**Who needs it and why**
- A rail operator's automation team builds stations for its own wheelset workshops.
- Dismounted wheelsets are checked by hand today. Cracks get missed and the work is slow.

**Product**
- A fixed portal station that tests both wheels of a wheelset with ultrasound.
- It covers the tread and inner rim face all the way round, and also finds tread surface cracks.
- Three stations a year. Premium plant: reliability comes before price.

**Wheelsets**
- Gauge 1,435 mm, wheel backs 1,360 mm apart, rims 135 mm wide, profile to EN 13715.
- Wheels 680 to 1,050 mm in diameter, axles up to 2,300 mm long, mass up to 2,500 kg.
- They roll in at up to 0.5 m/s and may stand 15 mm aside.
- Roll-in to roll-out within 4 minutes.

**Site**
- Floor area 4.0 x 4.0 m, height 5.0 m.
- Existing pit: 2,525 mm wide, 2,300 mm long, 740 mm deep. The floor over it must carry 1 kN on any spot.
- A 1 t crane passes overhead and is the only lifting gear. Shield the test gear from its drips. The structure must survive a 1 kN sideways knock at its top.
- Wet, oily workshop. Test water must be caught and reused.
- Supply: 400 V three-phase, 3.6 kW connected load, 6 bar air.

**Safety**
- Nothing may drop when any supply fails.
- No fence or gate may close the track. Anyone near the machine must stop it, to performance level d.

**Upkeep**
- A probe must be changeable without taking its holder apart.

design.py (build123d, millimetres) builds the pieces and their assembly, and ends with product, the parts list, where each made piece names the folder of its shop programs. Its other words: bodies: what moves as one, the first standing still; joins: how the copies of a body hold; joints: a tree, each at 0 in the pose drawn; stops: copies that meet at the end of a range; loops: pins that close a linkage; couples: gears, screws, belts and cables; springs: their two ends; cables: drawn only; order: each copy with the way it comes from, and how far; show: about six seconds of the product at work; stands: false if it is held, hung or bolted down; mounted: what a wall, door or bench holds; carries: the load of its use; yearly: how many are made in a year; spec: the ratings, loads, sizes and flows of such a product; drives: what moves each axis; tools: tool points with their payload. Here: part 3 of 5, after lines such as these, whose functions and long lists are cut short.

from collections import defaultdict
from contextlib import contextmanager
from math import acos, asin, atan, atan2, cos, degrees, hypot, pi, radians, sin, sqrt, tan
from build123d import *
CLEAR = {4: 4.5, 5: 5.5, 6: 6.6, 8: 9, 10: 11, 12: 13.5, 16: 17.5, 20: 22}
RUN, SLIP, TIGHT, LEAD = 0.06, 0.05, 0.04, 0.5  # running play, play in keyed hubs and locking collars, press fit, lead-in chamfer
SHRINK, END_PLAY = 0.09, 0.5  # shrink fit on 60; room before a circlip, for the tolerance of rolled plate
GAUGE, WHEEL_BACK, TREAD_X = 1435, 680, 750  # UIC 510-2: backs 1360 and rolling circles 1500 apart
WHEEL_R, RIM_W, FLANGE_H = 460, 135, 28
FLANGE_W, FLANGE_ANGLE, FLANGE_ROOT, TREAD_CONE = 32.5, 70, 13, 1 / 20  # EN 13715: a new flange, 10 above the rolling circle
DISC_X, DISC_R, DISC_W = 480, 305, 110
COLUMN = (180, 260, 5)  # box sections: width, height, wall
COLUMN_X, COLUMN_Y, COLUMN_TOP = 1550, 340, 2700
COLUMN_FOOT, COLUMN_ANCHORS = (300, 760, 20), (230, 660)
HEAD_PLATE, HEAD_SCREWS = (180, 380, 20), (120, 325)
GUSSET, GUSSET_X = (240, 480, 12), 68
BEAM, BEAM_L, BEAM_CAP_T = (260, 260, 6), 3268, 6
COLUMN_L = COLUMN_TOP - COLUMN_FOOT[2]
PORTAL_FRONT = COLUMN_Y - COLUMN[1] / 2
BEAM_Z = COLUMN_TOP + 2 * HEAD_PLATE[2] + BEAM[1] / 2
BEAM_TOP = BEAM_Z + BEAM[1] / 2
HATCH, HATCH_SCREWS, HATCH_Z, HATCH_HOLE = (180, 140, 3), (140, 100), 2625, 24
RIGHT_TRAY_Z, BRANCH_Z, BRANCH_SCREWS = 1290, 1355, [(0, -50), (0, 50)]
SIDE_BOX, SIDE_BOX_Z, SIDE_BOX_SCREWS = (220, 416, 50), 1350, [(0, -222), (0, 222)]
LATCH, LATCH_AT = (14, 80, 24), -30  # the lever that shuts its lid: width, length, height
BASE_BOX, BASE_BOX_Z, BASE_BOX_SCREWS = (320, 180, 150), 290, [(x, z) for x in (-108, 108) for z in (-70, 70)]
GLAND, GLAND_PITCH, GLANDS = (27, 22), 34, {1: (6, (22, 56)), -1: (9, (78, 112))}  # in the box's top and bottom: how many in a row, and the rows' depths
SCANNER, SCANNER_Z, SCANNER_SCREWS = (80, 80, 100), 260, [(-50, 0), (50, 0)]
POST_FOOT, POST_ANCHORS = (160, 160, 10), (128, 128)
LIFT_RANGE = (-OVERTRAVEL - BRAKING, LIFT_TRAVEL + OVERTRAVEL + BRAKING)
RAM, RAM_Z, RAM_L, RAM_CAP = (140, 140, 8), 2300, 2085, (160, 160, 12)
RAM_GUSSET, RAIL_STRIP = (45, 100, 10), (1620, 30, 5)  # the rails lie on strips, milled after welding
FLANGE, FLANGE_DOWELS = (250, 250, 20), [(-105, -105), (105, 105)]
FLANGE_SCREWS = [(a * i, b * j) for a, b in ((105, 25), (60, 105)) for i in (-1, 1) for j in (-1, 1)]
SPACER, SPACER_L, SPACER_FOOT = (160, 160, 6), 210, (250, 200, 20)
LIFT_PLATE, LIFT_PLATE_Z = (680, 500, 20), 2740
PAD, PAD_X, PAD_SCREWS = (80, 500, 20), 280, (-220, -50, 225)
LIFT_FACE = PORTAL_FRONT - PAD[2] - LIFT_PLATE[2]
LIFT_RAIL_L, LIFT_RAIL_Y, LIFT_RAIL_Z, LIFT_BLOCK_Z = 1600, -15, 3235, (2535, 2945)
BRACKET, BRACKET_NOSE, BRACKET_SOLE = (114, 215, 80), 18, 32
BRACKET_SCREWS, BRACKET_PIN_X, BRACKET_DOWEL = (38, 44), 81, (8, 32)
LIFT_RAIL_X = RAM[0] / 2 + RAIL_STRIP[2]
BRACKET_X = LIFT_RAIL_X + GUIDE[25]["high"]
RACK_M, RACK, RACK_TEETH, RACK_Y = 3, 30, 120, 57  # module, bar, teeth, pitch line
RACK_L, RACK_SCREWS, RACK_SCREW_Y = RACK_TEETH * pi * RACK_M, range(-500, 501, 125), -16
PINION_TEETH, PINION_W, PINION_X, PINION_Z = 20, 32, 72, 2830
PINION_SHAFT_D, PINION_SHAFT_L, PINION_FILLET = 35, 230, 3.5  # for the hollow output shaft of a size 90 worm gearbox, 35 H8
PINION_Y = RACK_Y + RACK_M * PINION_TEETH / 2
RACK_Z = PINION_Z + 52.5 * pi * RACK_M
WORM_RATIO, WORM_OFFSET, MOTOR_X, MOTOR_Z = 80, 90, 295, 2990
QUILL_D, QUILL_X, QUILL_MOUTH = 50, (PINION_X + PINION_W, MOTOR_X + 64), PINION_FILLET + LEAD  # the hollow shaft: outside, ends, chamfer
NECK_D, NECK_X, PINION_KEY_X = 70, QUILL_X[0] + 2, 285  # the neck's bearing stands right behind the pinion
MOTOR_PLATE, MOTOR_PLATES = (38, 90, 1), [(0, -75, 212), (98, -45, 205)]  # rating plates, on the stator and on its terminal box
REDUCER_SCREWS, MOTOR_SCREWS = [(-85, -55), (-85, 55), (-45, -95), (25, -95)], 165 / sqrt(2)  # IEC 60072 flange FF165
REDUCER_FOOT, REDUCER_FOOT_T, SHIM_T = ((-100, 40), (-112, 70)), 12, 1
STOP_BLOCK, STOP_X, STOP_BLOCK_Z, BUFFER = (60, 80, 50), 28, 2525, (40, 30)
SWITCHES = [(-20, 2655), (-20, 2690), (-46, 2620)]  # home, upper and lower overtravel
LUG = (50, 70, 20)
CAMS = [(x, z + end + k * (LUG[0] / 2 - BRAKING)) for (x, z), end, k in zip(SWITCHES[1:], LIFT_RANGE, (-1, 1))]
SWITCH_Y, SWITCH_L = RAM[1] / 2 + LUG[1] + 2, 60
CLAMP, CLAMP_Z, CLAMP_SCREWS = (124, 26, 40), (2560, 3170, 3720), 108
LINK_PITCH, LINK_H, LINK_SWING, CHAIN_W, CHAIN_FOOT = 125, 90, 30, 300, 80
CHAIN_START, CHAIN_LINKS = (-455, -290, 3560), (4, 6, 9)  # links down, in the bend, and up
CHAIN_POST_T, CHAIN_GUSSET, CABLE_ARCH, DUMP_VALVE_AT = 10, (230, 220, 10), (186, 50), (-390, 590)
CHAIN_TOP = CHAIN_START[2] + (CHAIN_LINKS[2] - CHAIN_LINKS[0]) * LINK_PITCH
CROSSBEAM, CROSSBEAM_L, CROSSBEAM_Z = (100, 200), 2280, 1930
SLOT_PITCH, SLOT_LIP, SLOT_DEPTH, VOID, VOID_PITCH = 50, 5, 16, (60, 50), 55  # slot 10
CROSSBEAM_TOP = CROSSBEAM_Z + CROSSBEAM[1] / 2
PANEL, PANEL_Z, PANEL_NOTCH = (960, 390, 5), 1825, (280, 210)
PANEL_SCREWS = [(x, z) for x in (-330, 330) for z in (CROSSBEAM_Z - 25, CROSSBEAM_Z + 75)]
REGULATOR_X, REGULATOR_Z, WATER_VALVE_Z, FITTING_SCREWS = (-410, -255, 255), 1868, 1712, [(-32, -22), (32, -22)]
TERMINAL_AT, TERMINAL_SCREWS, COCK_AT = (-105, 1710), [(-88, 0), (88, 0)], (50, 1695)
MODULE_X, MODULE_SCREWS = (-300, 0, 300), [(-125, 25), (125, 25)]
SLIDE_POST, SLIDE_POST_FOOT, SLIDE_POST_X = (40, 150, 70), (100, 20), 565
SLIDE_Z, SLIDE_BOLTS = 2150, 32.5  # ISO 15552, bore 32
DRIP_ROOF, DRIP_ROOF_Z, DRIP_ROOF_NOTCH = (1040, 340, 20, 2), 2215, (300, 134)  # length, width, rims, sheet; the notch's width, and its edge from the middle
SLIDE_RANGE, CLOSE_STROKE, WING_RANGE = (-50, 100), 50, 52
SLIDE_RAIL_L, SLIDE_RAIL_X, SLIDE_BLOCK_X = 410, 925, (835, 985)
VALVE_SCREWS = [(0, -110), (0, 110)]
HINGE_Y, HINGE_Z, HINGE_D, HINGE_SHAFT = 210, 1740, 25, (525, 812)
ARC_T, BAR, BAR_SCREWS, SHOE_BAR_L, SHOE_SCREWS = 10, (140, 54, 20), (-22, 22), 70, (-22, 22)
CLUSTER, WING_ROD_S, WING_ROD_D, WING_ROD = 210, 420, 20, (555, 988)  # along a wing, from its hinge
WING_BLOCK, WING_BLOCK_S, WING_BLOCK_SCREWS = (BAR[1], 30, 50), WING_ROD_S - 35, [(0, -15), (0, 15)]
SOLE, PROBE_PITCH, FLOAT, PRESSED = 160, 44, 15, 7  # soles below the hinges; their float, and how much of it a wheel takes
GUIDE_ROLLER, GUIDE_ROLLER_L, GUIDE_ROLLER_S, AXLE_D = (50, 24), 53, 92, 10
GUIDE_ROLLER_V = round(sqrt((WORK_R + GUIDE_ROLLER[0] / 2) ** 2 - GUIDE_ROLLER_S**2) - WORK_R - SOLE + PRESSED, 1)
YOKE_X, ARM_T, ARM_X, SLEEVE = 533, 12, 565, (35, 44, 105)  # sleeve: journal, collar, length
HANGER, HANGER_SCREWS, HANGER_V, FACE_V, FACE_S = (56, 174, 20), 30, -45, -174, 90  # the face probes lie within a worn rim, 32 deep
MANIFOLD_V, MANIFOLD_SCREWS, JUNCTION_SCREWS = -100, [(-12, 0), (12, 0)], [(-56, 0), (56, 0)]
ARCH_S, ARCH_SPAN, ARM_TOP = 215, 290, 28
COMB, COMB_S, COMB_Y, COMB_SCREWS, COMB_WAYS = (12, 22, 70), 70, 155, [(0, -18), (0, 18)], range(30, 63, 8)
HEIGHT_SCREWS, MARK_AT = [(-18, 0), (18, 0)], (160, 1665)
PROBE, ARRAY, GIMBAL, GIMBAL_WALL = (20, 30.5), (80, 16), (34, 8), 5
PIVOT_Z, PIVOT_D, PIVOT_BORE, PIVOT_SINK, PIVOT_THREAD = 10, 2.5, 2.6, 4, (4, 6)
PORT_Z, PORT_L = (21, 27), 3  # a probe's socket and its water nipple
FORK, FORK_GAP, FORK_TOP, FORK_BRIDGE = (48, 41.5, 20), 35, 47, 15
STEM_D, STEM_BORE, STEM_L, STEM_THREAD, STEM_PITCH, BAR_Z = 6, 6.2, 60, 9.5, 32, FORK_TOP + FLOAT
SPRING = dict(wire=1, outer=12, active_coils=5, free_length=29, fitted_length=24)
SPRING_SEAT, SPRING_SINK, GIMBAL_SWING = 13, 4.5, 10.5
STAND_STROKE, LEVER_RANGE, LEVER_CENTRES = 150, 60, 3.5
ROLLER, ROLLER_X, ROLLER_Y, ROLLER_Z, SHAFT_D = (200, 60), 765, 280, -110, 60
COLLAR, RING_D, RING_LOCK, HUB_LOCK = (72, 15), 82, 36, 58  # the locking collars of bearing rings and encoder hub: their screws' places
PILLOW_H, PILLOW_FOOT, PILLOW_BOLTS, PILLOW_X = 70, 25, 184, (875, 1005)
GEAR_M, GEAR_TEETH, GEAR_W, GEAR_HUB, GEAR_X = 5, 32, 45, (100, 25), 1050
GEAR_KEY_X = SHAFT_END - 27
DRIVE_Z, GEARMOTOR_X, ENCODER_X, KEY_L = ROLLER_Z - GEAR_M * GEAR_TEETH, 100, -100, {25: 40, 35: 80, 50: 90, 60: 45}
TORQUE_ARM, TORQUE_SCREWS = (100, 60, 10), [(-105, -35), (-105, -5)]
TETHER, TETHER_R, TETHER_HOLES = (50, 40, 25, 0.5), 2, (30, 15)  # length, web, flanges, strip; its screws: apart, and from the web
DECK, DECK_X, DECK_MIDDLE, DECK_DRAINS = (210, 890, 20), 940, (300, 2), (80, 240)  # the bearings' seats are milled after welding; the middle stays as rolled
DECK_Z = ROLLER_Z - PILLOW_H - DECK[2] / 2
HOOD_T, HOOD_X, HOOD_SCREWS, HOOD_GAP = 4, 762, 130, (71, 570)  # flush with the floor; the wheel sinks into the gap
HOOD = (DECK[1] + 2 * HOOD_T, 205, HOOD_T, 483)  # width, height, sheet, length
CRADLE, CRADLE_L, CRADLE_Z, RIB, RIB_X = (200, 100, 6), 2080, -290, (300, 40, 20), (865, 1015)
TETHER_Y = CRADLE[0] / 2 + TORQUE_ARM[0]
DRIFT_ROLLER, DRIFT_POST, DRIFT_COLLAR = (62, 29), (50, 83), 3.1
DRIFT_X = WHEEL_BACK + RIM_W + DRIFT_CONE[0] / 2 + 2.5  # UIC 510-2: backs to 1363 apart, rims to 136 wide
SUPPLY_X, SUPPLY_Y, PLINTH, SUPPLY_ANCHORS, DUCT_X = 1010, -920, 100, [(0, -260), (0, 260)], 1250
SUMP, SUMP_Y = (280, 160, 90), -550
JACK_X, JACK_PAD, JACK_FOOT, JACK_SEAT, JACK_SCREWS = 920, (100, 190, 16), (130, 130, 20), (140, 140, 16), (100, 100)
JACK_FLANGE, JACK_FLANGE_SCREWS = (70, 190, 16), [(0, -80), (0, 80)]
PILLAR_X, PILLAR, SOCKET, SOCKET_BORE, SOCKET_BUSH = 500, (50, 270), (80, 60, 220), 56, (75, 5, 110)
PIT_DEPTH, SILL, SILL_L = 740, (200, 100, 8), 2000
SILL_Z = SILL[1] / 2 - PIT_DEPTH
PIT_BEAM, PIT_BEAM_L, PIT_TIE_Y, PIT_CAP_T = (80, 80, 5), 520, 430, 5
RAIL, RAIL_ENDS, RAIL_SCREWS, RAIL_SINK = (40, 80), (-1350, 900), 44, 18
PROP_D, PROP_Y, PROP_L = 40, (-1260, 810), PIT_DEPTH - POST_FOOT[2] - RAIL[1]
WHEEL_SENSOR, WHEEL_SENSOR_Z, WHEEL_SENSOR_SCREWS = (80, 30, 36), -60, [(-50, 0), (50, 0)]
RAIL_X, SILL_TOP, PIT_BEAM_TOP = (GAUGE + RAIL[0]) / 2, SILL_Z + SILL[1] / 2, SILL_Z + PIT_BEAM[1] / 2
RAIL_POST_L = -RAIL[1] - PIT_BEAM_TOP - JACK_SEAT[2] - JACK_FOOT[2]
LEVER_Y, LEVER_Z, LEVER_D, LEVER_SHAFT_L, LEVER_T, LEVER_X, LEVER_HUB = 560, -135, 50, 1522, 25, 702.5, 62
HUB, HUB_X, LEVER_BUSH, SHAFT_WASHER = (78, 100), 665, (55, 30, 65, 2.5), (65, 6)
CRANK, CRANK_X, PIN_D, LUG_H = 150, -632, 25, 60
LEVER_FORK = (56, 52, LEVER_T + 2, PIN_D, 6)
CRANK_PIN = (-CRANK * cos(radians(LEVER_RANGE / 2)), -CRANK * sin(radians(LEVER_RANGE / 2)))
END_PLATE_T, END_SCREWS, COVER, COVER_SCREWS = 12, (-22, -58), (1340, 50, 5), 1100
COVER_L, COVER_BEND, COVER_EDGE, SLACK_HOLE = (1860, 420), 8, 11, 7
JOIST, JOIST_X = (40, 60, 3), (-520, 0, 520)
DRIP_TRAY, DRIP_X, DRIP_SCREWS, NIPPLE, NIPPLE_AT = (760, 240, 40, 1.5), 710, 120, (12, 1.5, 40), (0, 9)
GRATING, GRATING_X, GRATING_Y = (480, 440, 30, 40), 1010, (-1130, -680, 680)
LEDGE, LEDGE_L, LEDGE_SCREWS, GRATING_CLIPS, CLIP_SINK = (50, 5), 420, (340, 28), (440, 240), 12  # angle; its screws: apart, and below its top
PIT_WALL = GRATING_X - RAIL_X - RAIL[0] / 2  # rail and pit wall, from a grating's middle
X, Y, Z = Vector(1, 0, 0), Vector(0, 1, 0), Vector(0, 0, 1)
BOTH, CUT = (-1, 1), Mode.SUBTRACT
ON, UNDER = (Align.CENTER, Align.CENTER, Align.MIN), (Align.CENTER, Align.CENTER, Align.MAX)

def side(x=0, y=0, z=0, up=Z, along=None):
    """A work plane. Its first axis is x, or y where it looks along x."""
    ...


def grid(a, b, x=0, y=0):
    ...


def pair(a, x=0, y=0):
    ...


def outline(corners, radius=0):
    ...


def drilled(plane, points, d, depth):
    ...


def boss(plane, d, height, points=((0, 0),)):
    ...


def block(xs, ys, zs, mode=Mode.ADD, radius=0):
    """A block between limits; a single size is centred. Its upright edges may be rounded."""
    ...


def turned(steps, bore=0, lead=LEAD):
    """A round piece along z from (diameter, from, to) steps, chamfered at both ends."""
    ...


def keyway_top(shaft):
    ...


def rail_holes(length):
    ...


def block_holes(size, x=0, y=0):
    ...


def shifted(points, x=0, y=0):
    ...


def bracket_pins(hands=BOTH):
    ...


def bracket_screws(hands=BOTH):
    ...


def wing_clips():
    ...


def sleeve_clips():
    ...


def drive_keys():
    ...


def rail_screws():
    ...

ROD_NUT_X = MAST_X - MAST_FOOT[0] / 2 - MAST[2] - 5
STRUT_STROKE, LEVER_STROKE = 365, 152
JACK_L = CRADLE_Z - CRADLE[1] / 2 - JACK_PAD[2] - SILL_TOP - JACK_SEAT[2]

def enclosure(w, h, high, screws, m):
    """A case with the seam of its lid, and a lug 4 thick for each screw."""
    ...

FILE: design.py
def make_water_box():
    (w, length, high), lid = LATCH, SIDE_BOX[2]
    with BuildPart() as case:
        enclosure(*SIDE_BOX, SIDE_BOX_SCREWS, 6)
        boss(side(0, LATCH_AT, lid), 2 * w, 3)
        boss(side(0, LATCH_AT, lid), w + 4, high)
        block(w, (LATCH_AT, LATCH_AT + length), (lid + high - 8, lid + high), radius=4)
    return case.part


def gland_spots(k):
    """Across the base box and out from the column, in its top (1) or bottom (-1)."""
    count, rows = GLANDS[k]
    return [((n - (count - 1) / 2) * GLAND_PITCH, row) for row in rows for n in range(count)]


def make_base_box():
    """The keyed plugs of the cabinet's cables go into the sockets on its lid; every other cable has a gland."""
    w, h, high = BASE_BOX
    with BuildPart() as case:
        block(w, h, (0, high - 18), radius=5)
        block(w - 2, h - 2, (0, high), radius=4)
        block(w, h, (high - 17, high), radius=5)
        for d, depth in ((CLEAR[6], high), (14, high - 4)):
            drilled(side(z=high), BASE_BOX_SCREWS, d, depth)
        for x in (-62, 0, 62):
            block((x - 22, x + 22), 96, (high, high + 26), radius=5)
            block((x - 17, x + 17), 84, (high + 8, high + 26), CUT, 3)
        for k in BOTH:
            face = side(y=k * h / 2, up=Y * k, along=-X * k)
            with BuildSketch(face), Locations(*gland_spots(k)):
                RegularPolygon(GLAND[0] / 2, 6, major_radius=False)
            extrude(amount=6)
            boss(face, GLAND[0] - 3, GLAND[1], gland_spots(k))
    return case.part


def make_branch_box():
    with BuildPart() as case:
        enclosure(58, 80, 45, BRANCH_SCREWS, 6)
    return case.part


def make_dump_valve():
    with BuildPart() as valve:
        enclosure(44, 90, 60, FITTING_SCREWS, 4)
    return valve.part


def make_terminal_box():
    with BuildPart() as case:
        enclosure(160, 110, 70, TERMINAL_SCREWS, 4)
    return case.part


def make_front_end():
    with BuildPart() as case:
        enclosure(226, 150, 80, MODULE_SCREWS, 8)
        boss(side(0, -75, 32, -Y), 12, 12, [(24 * (k - 3.5), z) for k in range(8) for z in (-13, 13)])
        boss(side(0, 75, 36, Y), 24, 16)
    return case.part


def make_valve_island():
    with BuildPart() as island:
        enclosure(226, 70, 44, MODULE_SCREWS, 8)
        for k in range(8):
            block((k * 22 - 87, k * 22 - 67), (-70, 50), (20, 78))
            boss(side(k * 22 - 77, -70, 50, -Y), 13, 22)
    return island.part


def make_regulator():
    with BuildPart() as body:
        enclosure(44, 44, 48, FITTING_SCREWS, 4)
        boss(side(-42, 0, 26, X), 16, 84)
    return body.part


def make_regulator_knob():
    with BuildPart() as knob:
        boss(side(0, 22, 26, Y), 30, 56)
        chamfer(knob.edges().group_by(Axis.Y)[-1], 3)
    return knob.part


def make_regulator_gauge():
    with BuildPart() as gauge:
        add(turned([(14, 48, 56), (50, 56, 78)], lead=1))
        drilled(side(z=78), [(0, 0)], 44, 2)
    return gauge.part


def make_water_valve():
    return make_regulator()


def make_valve_coil():
    with BuildPart() as coil:
        block(26, (-30, 36), (48, 88), radius=4)
    return coil.part


def make_water_cock():
    with BuildPart() as cock:
        add(make_regulator())
        block(8, 8, (48, 60))
    return cock.part


def make_cock_handle():
    with BuildPart() as handle:
        with BuildSketch(side(18, 18, 48)):
            SlotOverall(90, 16, rotation=45)
        extrude(amount=12)
        block(8, 8, (48, 60), CUT)
    return handle.part


def make_carrier_valves():
    with BuildPart() as valves:
        enclosure(40, 196, 30, VALVE_SCREWS, 4)
        for y in (-64, 0, 64):
            block(96, (y - 24, y + 24), (30, 62), radius=4)
    return valves.part


def make_water_manifold():
    with BuildPart() as manifold:
        block(44, 44, (0, 190), radius=3)
        for k in BOTH:
            ports = [(0, 22 + 25 * n) for n in range(7)]
            boss(side(x=k * 22, up=X * k, along=Y * k), 11, 16, ports)
            boss(side(k * 11, -22, 0, -Y), 12, 24, ports)
        drilled(side(z=14), MANIFOLD_SCREWS, 6, 14)
    return manifold.part


def make_probe_junction():
    with BuildPart() as case:
        enclosure(92, 66, 96, JUNCTION_SCREWS, 5)
        block(44, 18, (0, 8), CUT)
        for k in BOTH:
            boss(side(x=k * 46, up=X * k, along=Y * k), 10, 12, [(y, z) for y in (-20, 20) for z in (20, 35, 50, 65)])
    return case.part

def probe_case(length, high):
    """Its foot has a pivot socket in each end, and its neck the socket of its lead, toward +y."""
    w = PROBE[0]
    with BuildPart() as case:
        Box(w, length, high, align=ON)
        chamfer(case.edges().filter_by(Axis.Z), 1.5)
        if high < PROBE[1]:
            block(w, w, (high, PROBE[1]), radius=1.5)
        for k in BOTH:
            drilled(side(0, k * length / 2, PIVOT_Z, Y * k), [(0, 0)], PIVOT_BORE, PIVOT_SINK)
        boss(side(0, w / 2, PORT_Z[0], Y), 6, PORT_L)
    return case.part


def make_ultrasonic_probe():
    with BuildPart() as probe:
        add(probe_case(*PROBE))
        boss(side(0, PROBE[0] / 2, PORT_Z[1], Y), 4, PORT_L)
        drilled(side(up=-Z), [(0, 0)], 14, 0.4)  # the water gap in its shoe
    return probe.part


def make_eddy_probe():
    """Its coils span the tread from the flange's root to the chamfer."""
    return probe_case(*ARRAY)


def light_sensor(w, h, high, screws):
    """It looks toward -y."""
    with BuildPart() as case:
        enclosure(w, h, high, screws, 4)
        drilled(side(0, -h / 2, 0.45 * high, -Y), [(0, 0)], 8, 1)
    return case.part


def make_height_sensor():
    return light_sensor(20, 44, 25, HEIGHT_SCREWS)


def make_mark_sensor():
    return light_sensor(44, 44, 24, FITTING_SCREWS)


def make_wheel_sensor():
    with BuildPart() as case:
        enclosure(*WHEEL_SENSOR, WHEEL_SENSOR_SCREWS, 6)
    return case.part


def make_safety_scanner():
    """Its window, under the case, sweeps the floor at shin height."""
    w, h, high = SCANNER
    with BuildPart() as case:
        enclosure(w, h, high, SCANNER_SCREWS, 5)
        with Locations(side(0, -h / 2, high - w / 2, -Y)):
            Cone(w / 2 - 3, w / 2 - 12, 36, align=ON)
    return case.part


# ---------------------------------------------------------------- the wheelset under test, along z
def make_wheel():
    """Its back is z = 0."""
    r, w, lean = WHEEL_R, RIM_W, 1 / tan(radians(FLANGE_ANGLE))
    root = (FLANGE_W + lean * (10 - TREAD_CONE * (TREAD_X - WHEEL_BACK))) / (1 - lean * TREAD_CONE)
    inner, outer = ((r + TREAD_CONE * (TREAD_X - WHEEL_BACK - z), z) for z in (root, w - 5))
    with BuildPart() as wheel:
        with BuildSketch(Plane.XZ) as rim:
            add(outline([(r - 62, 0), (r + FLANGE_H, 0), (r + FLANGE_H, FLANGE_W - lean * (FLANGE_H - 10)), inner, outer, (outer[0] - 5, w), (r - 62, w)]))
            fillet(rim.vertices().filter_by(lambda v: v.X > r), FLANGE_ROOT)
        revolve(axis=Axis.Z)
    return wheel.part


def make_wheel_web():
    r = WHEEL_R - 62
    with BuildPart() as web:
        revolve(Plane.XZ * outline([(95, -15), (130, -15), (140, 50), (190, 85), (340, 50), (r, 25), (r, 110), (340, 76), (200, 112), (140, 135), (130, 165), (95, 165)]), Axis.Z)
    return web.part


def make_axle():
    hub = WHEEL_BACK + 165
    return turned([(130, -1100, -hub), (190, -hub, -410), (170, -410, -70), (190, -70, 70), (170, 70, 410), (190, 410, hub), (130, hub, 1100)], lead=3)


def make_brake_disc():
    with BuildPart() as disc:
        add(turned([(2 * DISC_R, -DISC_W / 2, -32), (340, -32, 32), (2 * DISC_R, 32, DISC_W / 2)], 190, 2))
        with PolarLocations(DISC_R - 62, 36):
            Box(116, 16, 64)
    return disc.part


def make_axle_bearing():
    return turned([(250, -100, 110), (270, 110, 140), (200, 140, 170)], 130, 3)


# ---------------------------------------------------------------- where each copy goes, what it moves with, and in which order
places, bodies, joins, order, mounted = defaultdict(list), {"frame": []}, [], [], []
joints, loops, couples, stops, drives, springs, tools, cables = ([] for _ in range(8))
earth_studs = {}
HALL = Pos(0, 0, PIT_DEPTH)
now = dict(body="frame", frame=HALL, steps=order)


@contextmanager
def within(**changes):
    before = dict(now)
    now.update(changes)
    yield
    now.update(before)


def point(*xyz):
    return [round(v, 4) for v in (now["frame"] * Pos(*xyz)).position]


def heading(way):
    return [round(v, 6) for v in (Vector(point(way * 1000)) - Vector(point(0, 0, 0))).normalized()]


def copy(piece, plane, body=None, **joined):
    places[piece].append(now["frame"] * plane.location)
    name = f"{piece}-{len(places[piece])}"
    bodies.setdefault(body or now["body"], []).append(name)
    joins.extend([name, other, kind] for kind, others in joined.items() for other in ([others] if isinstance(others, str) else others))
    return name


def put(names, way=Z, travel=60, **words):
    now["steps"].append({"put": names, "from": heading(way), "travel": travel, **words})
    return names


def fit(piece, plane, way=None, travel=60, body=None, **joined):
    return put([copy(piece, plane, body, **joined)], way or plane.z_dir, travel)[0]


def unit(parts, plane, way=None, travel=60, **words):
    """The parts of one bought unit, each a name or (name, body)."""
    return put([copy(p, plane) if isinstance(p, str) else copy(p[0], plane, p[1]) for p in parts], way or plane.z_dir, travel, **words)


@contextmanager
def group(name, way=Z, travel=60, **changes):
    steps = []
    with within(steps=steps, **changes):
        yield
    order.append({"group": name, "steps": steps})
    put(["@" + name], way, travel)


def spots(plane, points):
    return [Plane(plane.from_local_coords(p), plane.x_dir, plane.z_dir) for p in points]


def bring(names, *moves):
    """moves: their way, from their place outward."""
    now["steps"].append({"put": names, "path": [[round(c * move.length, 4) for c in heading(move)] for move in moves]})
    return names


def screws(m, length, plane, points, *onward):
    bring([copy(f"Screw M{m}x{length}", spot) for spot in spots(plane, points)], plane.z_dir * (length + 2), *onward)


def fitting(parts, plane, points, m, length, *onward):
    """A bought unit on its lugs."""
    names = unit(parts, plane)
    screws(m, length, plane.offset(4), points, *onward)
    return names


def circlip(d, plane, shaft, end=1, travel=8):
    """Its groove begins at plane. It comes over that end of the shaft."""
    return fit(f"Circlip {d}", plane.offset(0.05), plane.z_dir * end, travel, snap=shaft)


def key(shaft, plane):
    return fit(f"Key {shaft}", plane, plane.x_dir, 15)


def set_screw(m, length, shaft, plane):
    """It bears on the key."""
    top = plane.from_local_coords((keyway_top(shaft) - 0.3 + length, 0))
    return fit(f"Set screw M{m}x{length}", Plane(top, plane.z_dir, plane.x_dir), travel=length + 4)


def joint(name, kind, on, at, axis, span=None, moves=None, **words):
    joints.append({"name": name, "type": kind, "on": on, "moves": moves or name, "at": point(*at), "axis": heading(axis), **({"range": list(span)} if span else {}), **words})


def pinned_cylinder(name, parts, on, moves, foot, eye, swing, stroke, way, travel=90, **words):
    """A cylinder between two pins along x, which closes a loop."""
    line = (eye - foot).normalized()
    joint(f"{name} barrel", "hinge", on, foot, X, (-swing, swing))
    joint(f"{name} rod", "slide", f"{name} barrel", foot, line, (-1, stroke - 1))
    loops.append({"between": [f"{name} rod", moves], "at": point(eye), "axis": heading(X)})
    return unit([(parts[0], f"{name} barrel"), (parts[1], f"{name} rod")], side(*foot, line), way, travel, **words)


def pin_fork(piece, fork, at, line, way, travel):
    """line: the way its cylinder extends. A set screw keeps the pin from turning."""
    (width, _, gap, d, m), middle, out = fork, side(*at, -way), line.cross(X).normalized()
    circlip(d, middle.offset(width / 2 + END_PLAY), fit(piece, middle.offset(-width / 2), way, travel))
    fit(f"Set screw M{m}x8", side(*(at + X * (width + gap) / 4), out).offset((d - RUN) / 2 + 8), travel=15)


def earth(name, plane, metal):
    earth_studs[name] = plane.offset(4).origin + (now["frame"].position - HALL.position)
    fit("Earth stud", plane, weld=metal)


def lock(collar):
    """A set screw bears on the shaft."""
    fit("Set screw M8x10", Plane(collar.from_local_coords(((SHAFT_D - SLIP) / 2 + 10, 0)), collar.z_dir, collar.x_dir), travel=15)


def pillow_block(plane, outward):
    ring = Plane(plane.origin, plane.y_dir, outward)
    put([copy("Pillow block", plane, "cradle"), copy("Pillow ring", ring)], outward, 320)
    lock(ring.offset(RING_LOCK))


def build_pit_frame():
    sill = fit("Sill", side(z=SILL_Z, up=X), Z)
    mounted.append(sill)
    beams = {}
    for j in BOTH:
        for i in BOTH:
            beams[i, j] = fit("Pit beam", side(i * RAIL_X, j * (SILL[0] + PIT_BEAM_L) / 2, SILL_Z, Y * j), weld=sill)
            fit("Pit beam cap", side(i * RAIL_X, 0, SILL_Z, Y * j, -X * j).offset((SILL[0] + PIT_CAP_T) / 2 + PIT_BEAM_L), weld=beams[i, j])
            fit("Sill seat", side(i * RAIL_X, j * LEVER_Y, PIT_BEAM_TOP + JACK_SEAT[2] / 2), weld=beams[i, j])
            mounted.append(fit("Post foot", side(i * RAIL_X, j * LEVER_Y, POST_FOOT[2] / 2 - PIT_DEPTH), -Z, weld=beams[i, j]))
        fit("Sill cap", side(j * (SILL_L + PIT_CAP_T) / 2, 0, SILL_Z, X * j, Y * j), weld=sill)
        tie = fit("Pit tie", side(0, j * PIT_TIE_Y, SILL_Z, X), Z, 100, weld=[beams[i, j] for i in BOTH])
        fit("Pit lug", side(CRANK_X, j * PIT_TIE_Y, PIT_BEAM_TOP, X), Z, weld=tie)
    put([copy("Sill seat", side(i * x, 0, SILL_TOP + JACK_SEAT[2] / 2), weld=sill) for i in BOTH for x in (JACK_X, PILLAR_X)])
    earth("sill", side(-350, SILL[0] / 2, SILL_Z, Y), sill)


def build_cradle():
    under, top = CRADLE_Z - CRADLE[1] / 2, DECK_Z + DECK[2] / 2
    beam = fit("Cradle beam", side(z=CRADLE_Z, up=X))
    for i in BOTH:
        ribs = [fit("Cradle rib", side(i * x, 0, CRADLE_Z + CRADLE[1] / 2, X), Z, weld=beam) for x in RIB_X]
        deck = fit("Deck", side(i * DECK_X, 0, DECK_Z), weld=ribs)
        fit("Sill cap", side(i * (CRADLE_L + PIT_CAP_T) / 2, 0, CRADLE_Z, X * i, Y * i), weld=beam)
        fit("Drift post", side(i * DRIFT_X, 0, top + DECK_MIDDLE[1]), weld=deck)
        fit("Jack pad", side(i * JACK_X, 0, under - JACK_PAD[2] / 2), -Z, weld=beam)
        fit("Pillar pad", side(i * PILLAR_X, 0, under - JACK_SEAT[2] / 2, -Z), weld=beam)
    for arm, x in (("Torque arm", GEARMOTOR_X), ("Tether arm", ENCODER_X - TETHER[1])):
        fit(arm, side(x - TORQUE_ARM[2] / 2, (CRADLE[0] + TORQUE_ARM[0]) / 2, CRADLE_Z, X), Y, weld=beam)
    earth("cradle", side(-350, CRADLE[0] / 2, CRADLE_Z, Y), beam)
    for i, hand in zip(BOTH, HANDS):
        seat = side(i * PILLAR_X, 0, under - JACK_SEAT[2], -Z)
        with group(f"{hand} pillar", -Z):
            flange = fit("Pillar flange", side(*seat.offset(JACK_FOOT[2] / 2).origin))
            fit("Pillar", seat.offset(JACK_FOOT[2] / 2), weld=flange)
        screws(12, 35, seat.offset(JACK_FOOT[2]), grid(*JACK_SCREWS))
    half_tooth = Z.rotate(Axis.X, 180 / GEAR_TEETH)
    pinions, rollers = {}, {}
    with group("roller drive", Y, 400, body="drive shaft"):
        fit("Drive shaft", side(0, ROLLER_Y, DRIVE_Z, X, half_tooth))
        key(SHAFT_D, side(drive_keys()[0], ROLLER_Y, DRIVE_Z, X, half_tooth))
        hub = (GEARMOTOR_X, ROLLER_Y, DRIVE_Z)
        motor = put([copy("Gearmotor", side(*hub, X), "cradle"), copy("Gearmotor quill", side(*hub, X, half_tooth))], X, 1100)
        unit([("Turn encoder", "cradle"), "Turn encoder hub"], side(ENCODER_X, ROLLER_Y, DRIVE_Z, X), -X, 1100)
        lock(side(ENCODER_X + HUB_LOCK, ROLLER_Y, DRIVE_Z, X))
        for i in BOTH:
            pillow_block(side(i * PILLOW_X[1], ROLLER_Y, DRIVE_Z, X, -Y), X * i)
            seat = side(i * GEAR_X, ROLLER_Y, DRIVE_Z, X * i, half_tooth)
            key(SHAFT_D, seat.offset(GEAR_KEY_X - GEAR_X))
            pinions[i] = fit("Drive gear", seat, travel=80)
            set_screw(10, 16, SHAFT_D, seat.offset(GEAR_W + GEAR_HUB[1] / 2))
    screws(10, 20, side(GEARMOTOR_X - TORQUE_ARM[2], ROLLER_Y, DRIVE_Z, -X), [(y, -z) for y, z in TORQUE_SCREWS])
    (_, web, _, t), (apart, out) = TETHER, TETHER_HOLES
    fit("Encoder tether", side(ENCODER_X - web / 2, TETHER_Y + t / 2, CRADLE_Z, -Y, -Z), -Z, 90)
    for k in BOTH:
        screws(5, 10, side(ENCODER_X - web / 2 + k * (web / 2 - t), TETHER_Y + k * out, CRADLE_Z, -X * k, Z), pair(apart))
    joint("turn", "hinge", "cradle", (0, ROLLER_Y, DRIVE_Z), X, moves="drive shaft")
    drives.append({"joint": "turn", "by": motor, "rated": 200, "peak": 400, "speed": 138, "brake": True})
    for i, hand in zip(BOTH, HANDS):
        drift = side(i * DRIFT_X, 0, top + DECK_MIDDLE[1] + DRIFT_POST[1])
        with group(f"{hand} drift cone"):
            _, ring = unit(["Drift stud", ("Drift roller", f"{hand} drift roller")], drift)
            fit("Drift cone", side(*drift.offset(DRIFT_COLLAR).origin, -Z), Z, body=f"{hand} drift roller", press=ring)
        joint(f"{hand} drift roller", "hinge", "cradle", drift.origin, Z)
        for j, kind in zip(BOTH, ("Idler", "Driven")):
            body, axis = f"{hand} {kind.lower()} roller", side(0, j * ROLLER_Y, ROLLER_Z, X * i, Z)
            with group(body, body=body):
                shaft = fit(f"{kind} shaft", axis.offset(ROLLER_X))
                key(SHAFT_D, axis.offset(ROLLER_X + ROLLER[1] / 2))
                rollers[i, j] = fit("Support roller", side(*axis.offset(ROLLER_X + ROLLER[1]).origin, -X * i, Z), -X * i, 70, press=shaft)
                for x in PILLOW_X:
                    pillow_block(side(i * x, j * ROLLER_Y, ROLLER_Z, X), X * i)
                if kind == "Driven":
                    key(SHAFT_D, axis.offset(GEAR_KEY_X))
                    couples.append({"follows": body, "drive": "turn", "ratio": -1, "between": [fit("Drive gear", axis.offset(GEAR_X), travel=80), pinions[i]]})
                    set_screw(10, 16, SHAFT_D, axis.offset(GEAR_X + GEAR_W + GEAR_HUB[1] / 2))
            joint(body, "hinge", "cradle", (i * DECK_X, j * ROLLER_Y, ROLLER_Z), X)
            if kind == "Idler":
                screws(16, 45, side(i * DECK_X, j * ROLLER_Y, top + PILLOW_FOOT), grid(PILLOW_X[1] - PILLOW_X[0], PILLOW_BOLTS))
        for x, length, below in zip(PILLOW_X, (70, 100), (0, PILLOW_FOOT)):  # the outer bolts hold the drive shaft's block too
            screws(16, length, side(i * x, ROLLER_Y, top + PILLOW_FOOT, Z, Y), pair(PILLOW_BOLTS))
            put([copy("Bearing nut", spot) for spot in spots(side(i * x, ROLLER_Y, top - DECK[2] - below, -Z, Y), pair(PILLOW_BOLTS))], -Z, 30)
        with group(f"{hand} hood", Z, 220):
            hood = fit("Bearing hood", side(i * (HOOD_X + HOOD[3] / 2), 0, 0, -Z, X * i))
            fit("Hood end", side(i * (HOOD_X + HOOD[3] + HOOD_T / 2), 0, -HOOD[1] / 2, X * i), weld=hood)
            for j in BOTH:
                fit("Hood wall", side(i * (HOOD_X + HOOD_GAP[0] + HOOD_T / 2), 0, 0, X * j, Y * j), -Z, weld=hood)
        for j in BOTH:
            screws(8, 16, side(i * DECK_X, j * HOOD[0] / 2, DECK_Z, Y * j), pair(HOOD_SCREWS))
    return rollers


def build_levers(name, j):
    """The catch waits at 15 degrees. The flanges push it down against its port relief valve;
    both levers then close to LEVER_CENTRES. Only the eject stroke, behind the leaving wheelset, uses the whole range."""
    axis, sole = side(0, j * LEVER_Y, LEVER_Z, X, Y * j), -RAIL[1] - RAIL_POST_L
    with group(f"{name} levers", Z, 700, body=name):
        fit("Lever shaft", axis)
        for i, hand in zip(BOTH, HANDS):
            end = side(0, j * LEVER_Y, LEVER_Z, X * i)
            key(LEVER_D, axis.offset(i * HUB_X))
            with group(f"{hand} {name} lever", X * i, 160):
                hub = fit("Lever hub", axis.offset(i * HUB_X))
                fit("Wheel lever", side(i * LEVER_X, j * LEVER_Y, LEVER_Z, X * j, Y * j), X * i, weld=hub)
                if i * CRANK_X > 0:
                    fit("Lever crank", side(CRANK_X, j * LEVER_Y, LEVER_Z, X * j, Y * j), -X * i, weld=hub)
            set_screw(10, 10, LEVER_D, axis.offset(i * HUB_X))
            with group(f"{hand} {name} post", X * i, body="frame"):
                post = fit("Rail post", side(i * RAIL_X, j * LEVER_Y, -RAIL[1]))
                fit("Rail post foot", side(i * RAIL_X, j * LEVER_Y, sole - JACK_FOOT[2] / 2), -Z, weld=post)
                fit("Lever bush", end.offset(RAIL_X + RAIL[0] / 2), press=post)
            fit("Shaft washer", end.offset((LEVER_SHAFT_L + SHAFT_WASHER[1]) / 2))
            screws(10, 20, end.offset(LEVER_SHAFT_L / 2 + SHAFT_WASHER[1]), [(0, 0)])
    screws(12, 35, side(0, j * LEVER_Y, sole), [p for i in BOTH for p in grid(*JACK_SCREWS, i * RAIL_X)])
    joint(name, "hinge", "frame", axis.origin, -X * j, (0, LEVER_RANGE))
    foot, eye = Vector(CRANK_X, j * PIT_TIE_Y, PIT_BEAM_TOP + LUG_H), Vector(CRANK_X, j * (LEVER_Y + CRANK_PIN[0]), LEVER_Z + CRANK_PIN[1])
    ram = pinned_cylinder(name, ("Lever cylinder", "Lever piston"), "frame", name, foot, eye, 5, LEVER_STROKE, Y * j, 260)
    drives.append({"joint": name, "by": ram, "rated": 1300, "peak": 1500, "speed": 30})  # 50 and 60 bar on the crank at 30 degrees
    for at, body in ((foot, f"{name} barrel"), (eye, f"{name} rod")):
        with within(body=body):
            pin_fork("Lever pin", LEVER_FORK, at, eye - foot, X, 150)


def lay_gratings():
    """Each is clipped on two ledges, one screwed to the rail and one anchored in the pit's wall."""
    (_, t), (apart, down) = LEDGE, LEDGE_SCREWS
    for i in BOTH:
        for k in BOTH:
            x, out = i * (GRATING_X + k * PIT_WALL), -X * i * k
            ledges = put([copy("Grating ledge", side(x, y, -GRATING[2], Z.cross(out), out)) for y in GRATING_Y], out)
            face, holes = side(x, 0, -GRATING[2] - down, out).offset(t), [point for y in GRATING_Y for point in pair(apart, y)]
            if k < 0:
                screws(12, 30, face, holes)
            else:
                mounted.extend(ledges + bring([copy("Post anchor", spot) for spot in spots(face, holes)], out * 150, Z * 150))
        put([copy("Grating", side(i * GRATING_X, y)) for y in GRATING_Y])
        clips = [point for y in GRATING_Y for point in grid(*GRATING_CLIPS, i * GRATING_X, y)]
        put([copy("Grating clip", spot) for spot in spots(side(), clips)])
        screws(6, 25, side(z=-CLIP_SINK), clips)


def build_stand():
    with group("pit frame"):
        build_pit_frame()
    # Under the gratings, which lift out for service. The two units stand on concrete plinths, above any water in the pit
    for piece, i in zip(("Power pack", "Water unit"), BOTH):
        plinth = side(i * SUPPLY_X, SUPPLY_Y, PLINTH - PIT_DEPTH)
        mounted.extend([fit(piece, plinth), *put([copy("Post anchor", spot) for spot in spots(plinth.offset(6), SUPPLY_ANCHORS)], Z, 90)])
    mounted.append(fit("Return pump", side(SUPPLY_X, SUMP_Y, -PIT_DEPTH)))
    for i, hand in zip(BOTH, HANDS):
        floor, (length, *_, t) = side(i * DRIP_X, 0, SILL_TOP, Z, Y), DRIP_TRAY
        with group(f"{hand} drip tray"):
            tray = fit("Drip tray", floor)
            fit("Tray end", side(i * DRIP_X, (length + t) / 2, SILL_TOP, -Y), Y, weld=tray)
            outlet = fit("Tray outlet", side(i * DRIP_X, -(length + t) / 2, SILL_TOP, -Y), weld=tray)
            fit("Drain nipple", *spots(side(i * DRIP_X, -length / 2, SILL_TOP, -Y), [NIPPLE_AT]), weld=outlet)
        put([copy("Sealing ring", spot) for spot in spots(floor.offset(t), pair(DRIP_SCREWS))])
        screws(6, 12, floor.offset(t + 1), pair(DRIP_SCREWS))
        seats = [side(i * x, 0, SILL_TOP + JACK_SEAT[2]) for x in (JACK_X, PILLAR_X)]
        jack = unit(["Jack", ("Jack piston", "cradle")], seats[0])
        with group(f"{hand} socket"):
            foot = fit("Socket foot", seats[1].offset(JACK_FOOT[2] / 2))
            socket = fit("Pillar socket", seats[1].offset(JACK_FOOT[2]), weld=foot)
            fit("Socket bush", seats[1].offset(JACK_FOOT[2] + SOCKET[2]), travel=130, press=socket)
        for seat in seats:
            screws(12, 35, seat.offset(JACK_FOOT[2]), grid(*JACK_SCREWS))
    joint("stand", "slide", "frame", (JACK_X, 0, CRADLE_Z), Z, (0, STAND_STROKE), "cradle")
    drives.append({"joint": "stand", "by": jack, "rated": 35000, "peak": 37400, "speed": 10, "brake": True})
    with group("cradle", Z, 700, body="cradle"):
        rollers = build_cradle()
    with within(body="cradle"):
        for i in BOTH:
            screws(12, 30, side(i * JACK_X, 0, SILL_TOP + JACK_SEAT[2] + JACK_L - JACK_FLANGE[2], -Z), JACK_FLANGE_SCREWS, X * i * 400)
    build_levers("eject", -1)
    build_levers("catch", 1)
    for i in BOTH:
        for end, y in zip(ENDS, PROP_Y):
            with group(f"{HANDS[i > 0]} {end} rail prop"):
                mounted.append(fit("Post foot", side(i * RAIL_X, y, POST_FOOT[2] / 2 - PIT_DEPTH)))
                fit("Rail prop", side(i * RAIL_X, y, -RAIL[1]), weld=mounted[-1])
        fit("Track rail", side(x=i * RAIL_X, along=Y), travel=200)
        fitting(["Wheel sensor"], side(i * GAUGE / 2, 0, WHEEL_SENSOR_Z, -X * i), WHEEL_SENSOR_SCREWS, 6, 12, -X * i * 20, Z * 100)
        screws(12, 80, side(i * RAIL_X, 0, -RAIL_SINK, Z, Y), rail_screws())
    ends = [side(0, y, 0, Y * j, -X * j) for j, y in zip(BOTH, RAIL_ENDS)]
    with group("floor frame", Z, 120):
        front = fit("End plate", ends[0].offset(END_PLATE_T / 2))
        joists = [fit("Floor joist", side(x, sum(RAIL_ENDS) / 2, -COVER[2] - JOIST[1] / 2, Y), weld=front) for x in JOIST_X]
        fit("End plate", ends[1].offset(END_PLATE_T / 2), weld=joists)
    for name, end, length in zip(ENDS, ends, COVER_L):
        screws(10, 25, end.offset(END_PLATE_T), [(i * RAIL_X, z) for i in BOTH for z in END_SCREWS])
        edge = end.offset(END_PLATE_T / 2)
        fit(f"{name.title()} cover", Plane(edge.offset(COVER_EDGE - length / 2).origin, -end.z_dir, -Z), Z)
        put([copy("Cover screw", spot) for spot in spots(side(*edge.origin), pair(COVER_SCREWS))])
    lay_gratings()
    return rollers


def build_portal():
    for i, hand in zip(BOTH, HANDS):
        axis = side(i * COLUMN_X, COLUMN_Y)
        with group(f"{hand} column"):
            foot = fit("Column foot", axis.offset(COLUMN_FOOT[2] / 2))
            upright = fit(f"{hand.title()} column", axis.offset(COLUMN_TOP - COLUMN_L / 2), weld=foot)
            if i < 0:
                earth("portal", side(i * COLUMN_X - 120, COLUMN_Y + 180, COLUMN_FOOT[2]), foot)
            fit("Column head", axis.offset(COLUMN_TOP + HEAD_PLATE[2] / 2), weld=upright)
            for j in BOTH:
                for k in BOTH:
                    root = side(i * COLUMN_X + k * GUSSET_X, COLUMN_Y + j * COLUMN[1] / 2, COLUMN_FOOT[2], X * j, Y * j)
                    fit("Column gusset", root, Y * j + Z, weld=[foot, upright])
        mounted.extend([foot, *put([copy("Column anchor", spot) for spot in spots(axis.offset(COLUMN_FOOT[2]), grid(*COLUMN_ANCHORS))], Z, 700)])
        hatch = side(i * COLUMN_X, PORTAL_FRONT, HATCH_Z, -Y)
        fit("Column hatch", hatch.offset(HATCH[2] / 2))
        screws(5, 10, hatch.offset(HATCH[2]), grid(*HATCH_SCREWS))
    with group("portal beam"):
        beam = fit("Portal beam", side(0, COLUMN_Y, BEAM_Z, X))
        for i in BOTH:
            fit("Beam cap", side(i * (BEAM_L + BEAM_CAP_T) / 2, COLUMN_Y, BEAM_Z, X * i, Y * i), weld=beam)
            fit("Beam seat", side(i * COLUMN_X, COLUMN_Y, COLUMN_TOP + 1.5 * HEAD_PLATE[2]), -Z, weld=beam)
            fit("Lift pad", side(i * PAD_X, PORTAL_FRONT - PAD[2] / 2, LIFT_PLATE_Z, -Y), weld=beam)
        x = CHAIN_START[0] + CHAIN_FOOT + CHAIN_POST_T / 2
        post = fit("Chain post", side(x, 0, BEAM_TOP, X), Z, weld=beam)
        fit("Chain gusset", side(x + (CHAIN_POST_T + CHAIN_GUSSET[0]) / 2, PORTAL_FRONT + 30, BEAM_TOP + CHAIN_GUSSET[1] / 2, -Y), X + Z, weld=[beam, post])
    for i in BOTH:
        screws(16, 40, side(i * COLUMN_X, COLUMN_Y, COLUMN_TOP, -Z), grid(*HEAD_SCREWS))


def build_ram():
    half = RAM[0] / 2
    ram = fit("Ram", side(z=RAM_Z + RAM_L / 2))
    flange = fit("Ram flange", side(z=RAM_Z - FLANGE[2] / 2), -Z, weld=ram)
    for out in (X, Y, -X, -Y):
        fit("Ram gusset", Plane(out * half + Z * RAM_Z, out, out.cross(Z)), out + Z, weld=[ram, flange])
    fit("Ram cap", side(z=RAM_Z + RAM_L + RAM_CAP[2] / 2), weld=ram)
    fit("Chain arm", side(chain_links()[-1].origin.X - CHAIN_FOOT - CHAIN_POST_T / 2, 0, CHAIN_TOP - LINK_PITCH / 2, X), -Y, weld=ram)
    for n, (k, end) in enumerate(zip(BOTH, LIFT_RANGE), 1):
        z = STOP_BLOCK_Z + k * ((STOP_BLOCK[2] + LUG[2]) / 2 + BUFFER[1]) + end
        stops.append({"joint": "lift", "at": end, "between": [fit("Ram lug", side(STOP_X, half + LUG[1] / 2, z), Y, weld=ram), f"Buffer-{n}"]})
    for x, z in CAMS:
        fit("Ram lug", side(x, half + LUG[1] / 2, z, X, Z), Y, weld=ram)
    for i in BOTH:  # stitch-welded
        fit("Rail strip", side(i * (half + RAIL_STRIP[2] / 2), LIFT_RAIL_Y, LIFT_RAIL_Z, X * i, Z), weld=ram)
    for i in BOTH:
        seat = side(i * LIFT_RAIL_X, LIFT_RAIL_Y, LIFT_RAIL_Z, X * i, Z)
        fit("Lift rail", seat)
        screws(6, 25, seat.offset(13), rail_holes(LIFT_RAIL_L))
        for z in LIFT_BLOCK_Z:
            fit("Lift block", side(i * LIFT_RAIL_X, LIFT_RAIL_Y, z, X * i, Z), Z, LIFT_RAIL_Z + LIFT_RAIL_L / 2 + 50 - z, "frame")
    fit("Rack", side(half + RACK / 2, RACK_Y, RACK_Z), X)
    screws(8, 30, side(half + RACK - 9, RACK_Y, RACK_Z, X), [(RACK_SCREW_Y, z) for z in RACK_SCREWS])
    for z in CLAMP_Z:
        fit("Cable clamp", side(0, -half, z), -Y)
        screws(5, 35, side(0, -half - CLAMP[1], z, -Y), pair(CLAMP_SCREWS))


def fit_brackets(i, front):
    """The left pair is the datum; the right pair is set against the ram's blocks. Each is then reamed with the plate and dowelled."""
    brackets = put([copy("Guide bracket", side(i * BRACKET_X, LIFT_FACE, z, Z * i, X * i)) for z in LIFT_BLOCK_Z], X * i - Y * 4)
    screws(10, 50, front.offset(BRACKET_SOLE), bracket_screws([i]))
    pins = spots(front.offset(-BRACKET_DOWEL[1] / 2), bracket_pins([i]))
    put([copy("Bracket dowel", pin, press=bracket) for pin, bracket in zip(pins, brackets)], -Y)

def build_lift():
    front, back = side(0, LIFT_FACE, LIFT_PLATE_Z, -Y), side(0, LIFT_FACE + LIFT_PLATE[2], LIFT_PLATE_Z, Y, -X)
    with group("lift plate", -Y):
        fit("Lift plate", front.offset(-LIFT_PLATE[2] / 2))
        fit_brackets(-1, front)
        fit("Stop block", side(STOP_X, LIFT_FACE - STOP_BLOCK[1] / 2, STOP_BLOCK_Z), -Y)
        screws(10, 35, back, pair(36, -STOP_X, STOP_BLOCK_Z - LIFT_PLATE_Z))
        for k in BOTH:
            fit("Buffer", side(STOP_X, LIFT_FACE - STOP_BLOCK[1] / 2 - 15, STOP_BLOCK_Z + k * STOP_BLOCK[2] / 2, Z * k))
        put([copy("Limit switch", side(x, SWITCH_Y, z, Y)) for x, z in SWITCHES], Y)
        for face in (front, back):
            put([copy("Switch nut", side(x, face.origin.Y, z, face.z_dir)) for x, z in SWITCHES], face.z_dir, 35)
    screws(12, 35, front, [(i * PAD_X, z) for i in BOTH for z in PAD_SCREWS])
    with group("ram", -Y, 300, body="ram"):
        build_ram()
    fit_brackets(1, front)
    for i in BOTH:
        screws(6, 25, side(i * (BRACKET_X + BRACKET_NOSE), LIFT_RAIL_Y, 0, X * i, Y * i), [p for z in LIFT_BLOCK_Z for p in block_holes(25, y=z)])
    shaft, flange = side(0, PINION_Y, PINION_Z, X, Z), side(MOTOR_X, PINION_Y - WORM_OFFSET, MOTOR_Z)
    with group("lift reducer", X, 300, body="pinion"):
        _, wheel, worm = put([copy("Lift reducer", side(MOTOR_X, PINION_Y, PINION_Z), "frame"), copy("Lift worm wheel", shaft.offset(QUILL_X[0])), copy("Lift worm", flange, "lift rotor")])
        with group("pinion shaft", -X, PINION_SHAFT_L + 10):  # it goes in with anti-fretting paste
            pinion = fit("Pinion", shaft.offset(PINION_X))
            key(PINION_SHAFT_D, shaft.offset(PINION_KEY_X))
        fit("Shaft washer", shaft.offset(QUILL_X[1] + SHAFT_WASHER[1] / 2))
        screws(10, 50, shaft.offset(QUILL_X[1] + SHAFT_WASHER[1]), [(0, 0)])
    fit("Reducer shim", side(MOTOR_X, LIFT_FACE - SHIM_T / 2, PINION_Z, -Y), X, 160)
    screws(10, 30, side(MOTOR_X, LIFT_FACE - SHIM_T - REDUCER_FOOT_T, PINION_Z, -Y), REDUCER_SCREWS)
    with group("lift motor", Z, 80):
        motor = [copy("Lift motor", flange), copy("Lift rotor", flange, "lift rotor")]
        plates = [copy("Motor plate", side(*(flange.origin + Vector(at)), -Y).offset(MOTOR_PLATE[2] / 2)) for at in MOTOR_PLATES]
        put([*motor, *plates, *(copy(part, flange) for part in ("Lift brake", "Lift encoder", "Motor hood"))])
        with within(body="lift rotor"):
            key(25, flange.offset(-30))
    screws(10, 25, flange.offset(14), grid(MOTOR_SCREWS, MOTOR_SCREWS))
    joint("lift", "slide", "frame", (0, LIFT_RAIL_Y, LIFT_PLATE_Z), -Z, LIFT_RANGE, "ram")
    joint("pinion", "hinge", "frame", (MOTOR_X, PINION_Y, PINION_Z), X)
    joint("lift rotor", "hinge", "frame", flange.origin, Z)
    couples.append({"follows": "pinion", "drive": "lift", "ratio": 360 / (pi * RACK_M * PINION_TEETH), "between": [pinion, "Rack-1"]})
    couples.append({"follows": "lift rotor", "drive": "pinion", "ratio": WORM_RATIO, "between": [worm, wheel], "unit": True})
    drives.append({"joint": "lift", "by": motor, "rated": 5100, "peak": 8000, "speed": 100, "brake": True})  # 3.2 and 5 N m x 80 x 0.6 on a radius of 30
    spacer_top = RAM_Z - 2 * FLANGE[2]
    with group("crossbeam", -Z, 400, body="ram"):
        build_crossbeam()
        with group("spacer"):
            spacer = fit("Spacer", side(z=spacer_top - SPACER_L / 2))
            fit("Spacer foot", side(z=CROSSBEAM_TOP + SPACER_FOOT[2] / 2), -Z, weld=spacer)
            earth("ram", side(-55, -SPACER[1] / 2, CROSSBEAM_TOP + 60, -Y), spacer)
            fit("Drip roof", side(z=DRIP_ROOF_Z), weld=spacer)
            top = fit("Spacer flange", side(z=spacer_top + FLANGE[2] / 2), weld=spacer)
            put([copy("Flange dowel", spot, press=top) for spot in spots(side(z=spacer_top + 2), FLANGE_DOWELS)])
        screws(8, 35, side(z=CROSSBEAM_TOP + SPACER_FOOT[2]), FLANGE_SCREWS[:4])
        for i, hand in zip(BOTH, HANDS):
            with within(frame=HALL * Rot(0, 0, 90 - 90 * i)):
                with group(f"{hand} carrier", X, 650, body=f"{hand} carrier"):
                    build_carrier(hand, -i)
                fit("Crossbeam cap", side(CROSSBEAM_L / 2, 0, CROSSBEAM_Z, X), press="Crossbeam-1")
    with within(body="ram"):
        for i in BOTH:
            screws(12, 40, side(z=RAM_Z), [(x, y) for x, y in FLANGE_SCREWS if y * i > 0], Y * i * 250, -Z * 400)


def slot_nuts(plane, points):
    """They slide in from the crossbeam's ends."""
    for i in BOTH:
        nuts = [copy("Slot nut", spot) for spot in spots(plane.offset(-SLOT_LIP), points) if spot.origin.X * i > 0]
        put(nuts, X * i, CROSSBEAM_L / 2)


def build_crossbeam():
    front, rear = side(0, -CROSSBEAM[0] / 2, 0, -Y), side(0, CROSSBEAM[0] / 2, 0, Y, -X)
    post_screws = grid(SLIDE_POST_FOOT[0] - 20, SLOT_PITCH)
    fit("Crossbeam", side(z=CROSSBEAM_Z, up=X))
    slot_nuts(side(z=CROSSBEAM_TOP), FLANGE_SCREWS[:4] + [p for i in BOTH for p in shifted(post_screws, i * SLIDE_POST_X)])
    slot_nuts(front, PANEL_SCREWS + shifted(MODULE_SCREWS, y=CROSSBEAM_Z))
    slot_nuts(rear, [p for x in MODULE_X for p in shifted(MODULE_SCREWS, x, CROSSBEAM_Z)])
    for i, hand in zip(BOTH, HANDS):
        for k in BOTH:
            seat = side(i * SLIDE_RAIL_X, 0, CROSSBEAM_Z + k * CROSSBEAM[1] / 2, Z * k)
            fit("Slide rail", seat)
            screws(4, 20, seat.offset(9.7), rail_holes(SLIDE_RAIL_L))
        fit("Slide post", side(i * SLIDE_POST_X, 0, CROSSBEAM_TOP, -Y), Z)
        screws(8, 35, side(i * SLIDE_POST_X, 0, CROSSBEAM_TOP + SLIDE_POST_FOOT[1]), post_screws)
        cylinder = unit(["Slide cylinder", ("Slide piston", f"{hand} carrier")], side(i * SLIDE_POST_X, 0, SLIDE_Z, X * i).offset(SLIDE_POST[0] / 2))
        fit("Rod nut", side(i * ROD_NUT_X, 0, SLIDE_Z, X * i), travel=25, body=f"{hand} carrier")
        screws(6, 50, side(i * SLIDE_POST_X, 0, SLIDE_Z, -X * i).offset(SLIDE_POST[0] / 2), grid(SLIDE_BOLTS, SLIDE_BOLTS))
        joint(f"{hand} slide", "slide", "ram", (i * SLIDE_RAIL_X, 0, CROSSBEAM_TOP), X * i, SLIDE_RANGE, f"{hand} carrier")
        drives.append({"joint": f"{hand} slide", "by": cylinder, "rated": 300, "peak": 415, "speed": 50, "brake": True})  # at 4.5 and 6 bar; the brake is the rod lock
    for spot in spots(rear, [(x, CROSSBEAM_Z) for x in MODULE_X]):
        fitting(["Front end"], spot, MODULE_SCREWS, 8, 16)
    fitting(["Valve island"], *spots(front, [(0, CROSSBEAM_Z)]), MODULE_SCREWS, 8, 16)
    panel = front.offset(PANEL[2])
    fit("Valve panel", *spots(front.offset(PANEL[2] / 2), [(0, PANEL_Z)]))
    screws(8, 16, panel, PANEL_SCREWS)
    for x in REGULATOR_X:
        fitting(["Regulator", "Regulator knob", "Regulator gauge"], *spots(panel, [(x, REGULATOR_Z)]), FITTING_SCREWS, 4, 8)
        fitting(["Water valve", "Valve coil"], *spots(panel, [(x, WATER_VALVE_Z)]), FITTING_SCREWS, 4, 8)
    joins.append([*fitting(["Cock handle", "Water cock"], *spots(panel, [COCK_AT]), FITTING_SCREWS, 4, 8), "press"])
    fitting(["Terminal box"], *spots(panel, [TERMINAL_AT]), TERMINAL_SCREWS, 4, 8)
    fitting(["Mark sensor"], side(MARK_AT[0], front.origin.Y, MARK_AT[1], Y, -X), FITTING_SCREWS, 4, 8)


def build_holder(name, bar, sole, lead, probe="Ultrasonic probe", ring="Gimbal", length=PROBE[0]):
    """A probe in its gimbal, in a sprung fork; sole looks away from the wheel, and the probe's socket toward lead."""
    base, pivot, away = now["body"], sole.offset(PIVOT_Z).origin, sole.z_dir
    put([copy("Stem bush", spot, press=bar) for spot in spots(sole.offset(BAR_Z), pair(STEM_PITCH))], away, 25)
    seat = sole.offset(FORK_TOP - SPRING_SINK)
    spring = fit("Probe spring", seat, -away, 30)
    with group(f"{name} head", -away, 30, body=f"{name} tilt"):
        fit(ring, sole.offset(PIVOT_Z))
        fit(probe, Plane(sole.origin, lead.cross(away), away), away, body=f"{name} rock")
        for k in BOTH:
            fit("Pivot pin", Plane(pivot, away, sole.y_dir * k).offset((GIMBAL[0] + length - PROBE[0]) / 2), travel=15)
        fit("Probe fork", Plane(sole.origin, sole.x_dir, -sole.y_dir), away, body=f"{name} float")
        for k in BOTH:
            fit("Pivot pin", Plane(pivot, away, sole.x_dir * k).offset(FORK[0] / 2), travel=15, body=f"{name} float")
    put([copy("Fork stem", spot, f"{name} float") for spot in spots(sole.offset(FORK_TOP), pair(STEM_PITCH))], away, STEM_L + 10)
    joint(f"{name} float", "slide", base, sole.offset(BAR_Z).origin, away, (0, FLOAT))
    joint(f"{name} tilt", "hinge", f"{name} float", pivot, sole.x_dir, (-GIMBAL_SWING, GIMBAL_SWING), holds_by="load")
    joint(f"{name} rock", "hinge", f"{name} tilt", pivot, sole.y_dir, (-GIMBAL_SWING, GIMBAL_SWING), holds_by="load")
    springs.append({"copy": spring, "from": [f"{name} float", point(seat.origin)], "to": [base, point(seat.offset(SPRING["fitted_length"]).origin)]})


def build_hanger(name, y):
    with group(f"{name} hanger", -Z, 80):
        hanger = fit("Face hanger", side(ARM_X - HANGER[2] / 2, y, HINGE_Z + FACE_V, X))
        build_holder(name, hanger, side(ARM_X + BAR_Z, y, HINGE_Z + FACE_V, -X), Z)


def build_wing(name, j):
    y, bar_z, half = j * (HINGE_Y + CLUSTER), HINGE_Z - SOLE + BAR_Z + BAR[2] / 2, BAR[1] / 2 + ARC_T
    bar, arcs = fit("Tread bar", side(TREAD_X, y, bar_z, -Z)), {}
    for n in range(3):
        build_holder(f"{name} tread {n + 1}", bar, side(TREAD_X, y + (n - 1) * PROBE_PITCH, HINGE_Z - SOLE), -Y * j)
    for k in BOTH:
        arcs[k] = fit("Arc plate", side(TREAD_X + k * (half - ARC_T / 2), j * HINGE_Y, HINGE_Z, X * j, Y * j), X * k)
        screws(5, 20, side(TREAD_X + k * half, y, bar_z, X * k), [(s, 0) for s in BAR_SCREWS])
        if k < 0:
            fit("Wing block", side(TREAD_X, j * (HINGE_Y + WING_BLOCK_S), HINGE_Z), X)
        screws(8, 20, side(TREAD_X + k * half, j * (HINGE_Y + WING_BLOCK_S), HINGE_Z, X * k), WING_BLOCK_SCREWS)
        fit("Wing bush", side(TREAD_X + k * half, j * HINGE_Y, HINGE_Z, X * k), press=arcs[k])
    fitting(["Lead comb"], side(TREAD_X + half, j * (HINGE_Y + COMB_S), HINGE_Z, X), COMB_SCREWS, 4, 12)
    axle = side(TREAD_X, y + j * GUIDE_ROLLER_S, HINGE_Z + GUIDE_ROLLER_V, X, Z)
    fit("Guide roller", axle, -Z, body=f"{name} roller")
    circlip(AXLE_D, axle.offset(half + END_PLAY), fit("Roller axle", axle.offset(-half), -X, 90, press=arcs[-1]))
    joint(f"{name} roller", "hinge", now["body"], axle.origin, X)
    line = side(0, j * (HINGE_Y + WING_ROD_S), HINGE_Z, X, -Y * j)
    rod = fit("Wing rod", line.offset(WING_ROD[0]), X, 250)
    for k, x in zip((-1, 1, 1), wing_clips()):
        circlip(WING_ROD_D, line.offset(x), rod, k, abs(WING_ROD[k > 0] - x) + 5)
    fit("Wing pad", side(TREAD_X, j * (HINGE_Y + WING_ROD_S + ARM_TOP), HINGE_Z, Y * j), glue=list(arcs.values()))
    return rod


def build_yoke(hand, ends):
    yoke = fit("Yoke", side(YOKE_X + ARM_T / 2, 0, HINGE_Z, X))
    for j, end in ends:
        name, y = f"{hand} {end}", j * (HANGER[0] / 2 + 1)
        build_hanger(f"{name} face 1", y)
        screws(5, 25, side(YOKE_X, y, HINGE_Z + HANGER_V, -X), pair(HANGER_SCREWS))
        sleeve = fit("Yoke sleeve", side(YOKE_X, j * HINGE_Y, HINGE_Z, X), press=yoke)
        with group(f"{name} face arm", X, body=f"{name} arm"):
            arm = fit("Face arm", side(ARM_X + ARM_T / 2, j * HINGE_Y, HINGE_Z, X * j, Y * j))
            fit("Arm hub", side(ARM_X, j * HINGE_Y, HINGE_Z, X), press=arm)
            fit("Arm bush", side(ARM_X + ARM_T, j * (HINGE_Y + WING_ROD_S), HINGE_Z, X, Z), press=arm)
            fit("Arm pad", side(ARM_X + ARM_T / 2, j * (HINGE_Y + WING_ROD_S + ARM_TOP), HINGE_Z, Y * j), glue=arm)
            for n, k in enumerate(BOTH, 2):
                y = j * (HINGE_Y + CLUSTER + k * FACE_S)
                build_hanger(f"{name} face {n}", y)
                screws(5, 25, side(ARM_X + ARM_T, y, HINGE_Z + HANGER_V, X), pair(HANGER_SCREWS))
            top = (ARM_X + ARM_T / 2, j * (HINGE_Y + ARCH_S), HINGE_Z + ARM_TOP)
            fit("Small chain", side(*top, X), Z)  # a stiff arch that guides the leads
            screws(4, 12, side(*top, Z, Y).offset(6), pair(ARCH_SPAN))
        for k, groove, mouth in zip(BOTH, sleeve_clips(), (-5, SLEEVE[2])):
            circlip(SLEEVE[0], side(YOKE_X + groove, j * HINGE_Y, HINGE_Z, X, -Z), sleeve, k)
            fit("Wing bush", side(YOKE_X + mouth, j * HINGE_Y, HINGE_Z, X * k), travel=15, press=sleeve)
        joint(f"{name} arm", "slide", f"{name} wing", (ARM_X, j * (HINGE_Y + WING_ROD_S), HINGE_Z), X, (0, CLOSE_STROKE))
        loops.append({"between": [f"{name} arm", f"{hand} yoke"], "at": point(ARM_X + ARM_T / 2, j * HINGE_Y, HINGE_Z), "axis": heading(X)})
